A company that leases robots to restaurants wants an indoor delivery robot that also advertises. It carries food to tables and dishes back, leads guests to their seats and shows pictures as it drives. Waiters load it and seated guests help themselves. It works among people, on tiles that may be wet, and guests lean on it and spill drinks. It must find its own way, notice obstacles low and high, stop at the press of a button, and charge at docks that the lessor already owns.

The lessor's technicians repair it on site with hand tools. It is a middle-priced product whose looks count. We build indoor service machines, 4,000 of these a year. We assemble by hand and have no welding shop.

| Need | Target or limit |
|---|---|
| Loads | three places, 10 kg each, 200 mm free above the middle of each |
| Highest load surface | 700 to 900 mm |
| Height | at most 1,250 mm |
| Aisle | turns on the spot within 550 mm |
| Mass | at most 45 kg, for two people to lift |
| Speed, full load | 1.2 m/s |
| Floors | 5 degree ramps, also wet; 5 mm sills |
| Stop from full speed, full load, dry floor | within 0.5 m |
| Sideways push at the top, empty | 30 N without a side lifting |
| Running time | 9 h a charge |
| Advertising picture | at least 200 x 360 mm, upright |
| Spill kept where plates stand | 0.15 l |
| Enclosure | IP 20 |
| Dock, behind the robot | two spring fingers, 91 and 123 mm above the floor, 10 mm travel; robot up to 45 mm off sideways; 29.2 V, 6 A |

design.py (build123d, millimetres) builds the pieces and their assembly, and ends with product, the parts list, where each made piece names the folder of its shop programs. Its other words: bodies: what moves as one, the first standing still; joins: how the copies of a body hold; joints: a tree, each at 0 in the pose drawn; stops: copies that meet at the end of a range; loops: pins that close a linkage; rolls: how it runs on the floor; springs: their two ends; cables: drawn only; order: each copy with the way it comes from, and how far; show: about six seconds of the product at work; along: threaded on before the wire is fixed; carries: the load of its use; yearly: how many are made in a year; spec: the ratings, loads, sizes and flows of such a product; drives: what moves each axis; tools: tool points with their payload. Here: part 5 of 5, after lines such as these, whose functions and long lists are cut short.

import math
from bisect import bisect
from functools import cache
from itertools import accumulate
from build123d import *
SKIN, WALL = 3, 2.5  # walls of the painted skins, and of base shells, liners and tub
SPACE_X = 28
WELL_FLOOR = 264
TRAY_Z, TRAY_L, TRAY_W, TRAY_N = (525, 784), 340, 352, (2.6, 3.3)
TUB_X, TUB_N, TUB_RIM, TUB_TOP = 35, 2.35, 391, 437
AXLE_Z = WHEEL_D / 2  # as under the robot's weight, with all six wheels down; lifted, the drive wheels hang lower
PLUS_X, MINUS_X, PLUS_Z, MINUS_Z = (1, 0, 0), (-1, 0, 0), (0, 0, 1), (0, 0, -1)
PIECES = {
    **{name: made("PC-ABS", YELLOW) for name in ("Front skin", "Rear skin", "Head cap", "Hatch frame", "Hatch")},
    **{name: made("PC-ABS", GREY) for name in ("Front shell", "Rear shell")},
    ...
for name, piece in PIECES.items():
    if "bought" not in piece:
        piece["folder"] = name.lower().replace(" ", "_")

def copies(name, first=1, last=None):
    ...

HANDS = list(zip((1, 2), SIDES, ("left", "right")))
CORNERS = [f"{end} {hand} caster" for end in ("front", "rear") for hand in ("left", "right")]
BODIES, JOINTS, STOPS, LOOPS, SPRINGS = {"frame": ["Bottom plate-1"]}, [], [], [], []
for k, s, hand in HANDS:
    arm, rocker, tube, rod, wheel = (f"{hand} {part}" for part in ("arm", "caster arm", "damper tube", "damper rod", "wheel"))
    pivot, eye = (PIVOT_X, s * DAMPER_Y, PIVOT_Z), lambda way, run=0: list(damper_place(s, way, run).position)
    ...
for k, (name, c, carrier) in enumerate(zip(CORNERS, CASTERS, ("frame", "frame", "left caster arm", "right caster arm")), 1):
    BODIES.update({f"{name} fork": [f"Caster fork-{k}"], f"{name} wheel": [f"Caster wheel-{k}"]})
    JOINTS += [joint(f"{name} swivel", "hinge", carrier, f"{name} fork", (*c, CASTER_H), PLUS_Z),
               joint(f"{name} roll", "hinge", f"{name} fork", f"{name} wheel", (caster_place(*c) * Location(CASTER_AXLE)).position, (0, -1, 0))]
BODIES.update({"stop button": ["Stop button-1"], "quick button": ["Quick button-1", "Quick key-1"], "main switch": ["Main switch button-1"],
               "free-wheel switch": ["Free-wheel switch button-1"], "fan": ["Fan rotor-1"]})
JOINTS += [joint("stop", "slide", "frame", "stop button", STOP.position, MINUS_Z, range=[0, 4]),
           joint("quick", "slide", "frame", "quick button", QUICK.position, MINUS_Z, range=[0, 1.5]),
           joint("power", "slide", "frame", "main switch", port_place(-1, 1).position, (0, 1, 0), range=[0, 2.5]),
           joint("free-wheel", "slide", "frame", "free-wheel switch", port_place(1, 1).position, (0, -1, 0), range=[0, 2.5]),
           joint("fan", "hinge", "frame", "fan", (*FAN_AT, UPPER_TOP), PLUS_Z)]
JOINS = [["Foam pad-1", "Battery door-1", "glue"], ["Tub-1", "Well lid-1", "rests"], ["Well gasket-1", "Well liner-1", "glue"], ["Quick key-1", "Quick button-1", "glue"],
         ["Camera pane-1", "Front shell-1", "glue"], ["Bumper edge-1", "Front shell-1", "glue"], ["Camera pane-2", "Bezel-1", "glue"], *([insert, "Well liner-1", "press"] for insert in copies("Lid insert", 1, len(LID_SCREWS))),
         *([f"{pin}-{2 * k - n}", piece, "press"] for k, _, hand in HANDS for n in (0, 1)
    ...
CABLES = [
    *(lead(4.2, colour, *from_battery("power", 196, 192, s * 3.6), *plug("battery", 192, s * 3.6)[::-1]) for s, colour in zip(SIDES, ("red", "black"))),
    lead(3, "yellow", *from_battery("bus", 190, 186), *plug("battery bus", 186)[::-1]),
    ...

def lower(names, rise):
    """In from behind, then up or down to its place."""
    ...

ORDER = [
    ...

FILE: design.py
    # Every lead is plugged into the power board through the well's floor and the upper deck's window; then the computer covers it
    lower("Computer-1", 130), lower(copies("Computer screw"), 130), lower(["Fan frame-1", "Fan rotor-1"], 130), lower(copies("Fan screw"), 130),
    lower("Well lid-1", 130), lower(copies("Lid screw"), 130), lower("Tub-1", 55),
]


def swivels(turn):
    """The casters turn to trail behind."""
    return {f"{name} swivel": turn for name in CORNERS}


def sprung(turn):
    """The two arms of each side close by so much against their spring, and both wheels rise alike."""
    return {f"{hand} {name}": share * turn for _, _, hand in HANDS for name, share in (("rocker", -0.4), ("suspension", 1))}


product = {
    "name": "Restaurant delivery and advertising robot",
    "yearly": 4000,
    "pieces": PIECES, "bodies": BODIES, "joins": JOINS, "joints": JOINTS, "stops": STOPS, "loops": LOOPS, "springs": SPRINGS, "cables": CABLES, "order": ORDER,
    "drives": [{"joint": f"{hand} wheel", "by": [f"Motor stator-{k}", f"Motor magnets-{k}"], "rated": 4, "peak": 12, "speed": round(math.degrees(1200 / AXLE_Z)), "brake": False} for k, _, hand in HANDS],
    "rolls": {"along": list(MINUS_X), "wheels": [[f"{hand} wheel", f"Tyre-{k}"] for k, _, hand in HANDS] + [[f"{name} roll", f"Caster wheel-{k}"] for k, name in enumerate(CORNERS, 1)]},
    "tools": [{"on": f"Tray-{k}", "at": [SPACE_X, 0, z], "payload_kg": 10} for k, z in enumerate(TRAY_Z, 1)] + [{"on": "Tub-1", "at": [TUB_X, 0, WELL_FLOOR + WALL], "payload_kg": 10}],
    "carries": [{"on": [copy], "newtons": 100} for copy in ("Tray-1", "Tray-2", "Tub-1")],
    "show": [{"light": True, "seconds": 0.5}, {"move": {"quick": 1.5}, "seconds": 0.3}, {"move": {"quick": 0}, "seconds": 0.2},
             {"move": {"roll": 450}, "seconds": 1.8},
             {"move": sprung(5), "seconds": 0.4}, {"move": sprung(0), "seconds": 0.4},
             {"move": {"roll": 380, **swivels(180)}, "seconds": 0.6}, {"move": {"roll": -70}, "seconds": 1.4}, {"move": {"roll": 0, **swivels(0)}, "seconds": 0.6}],
    "spec": {"size": [465, 445, 1120], "grams": 38000, "volts": 25.2, "watts": 57, "ip": 20, "run_hours": 9},
}
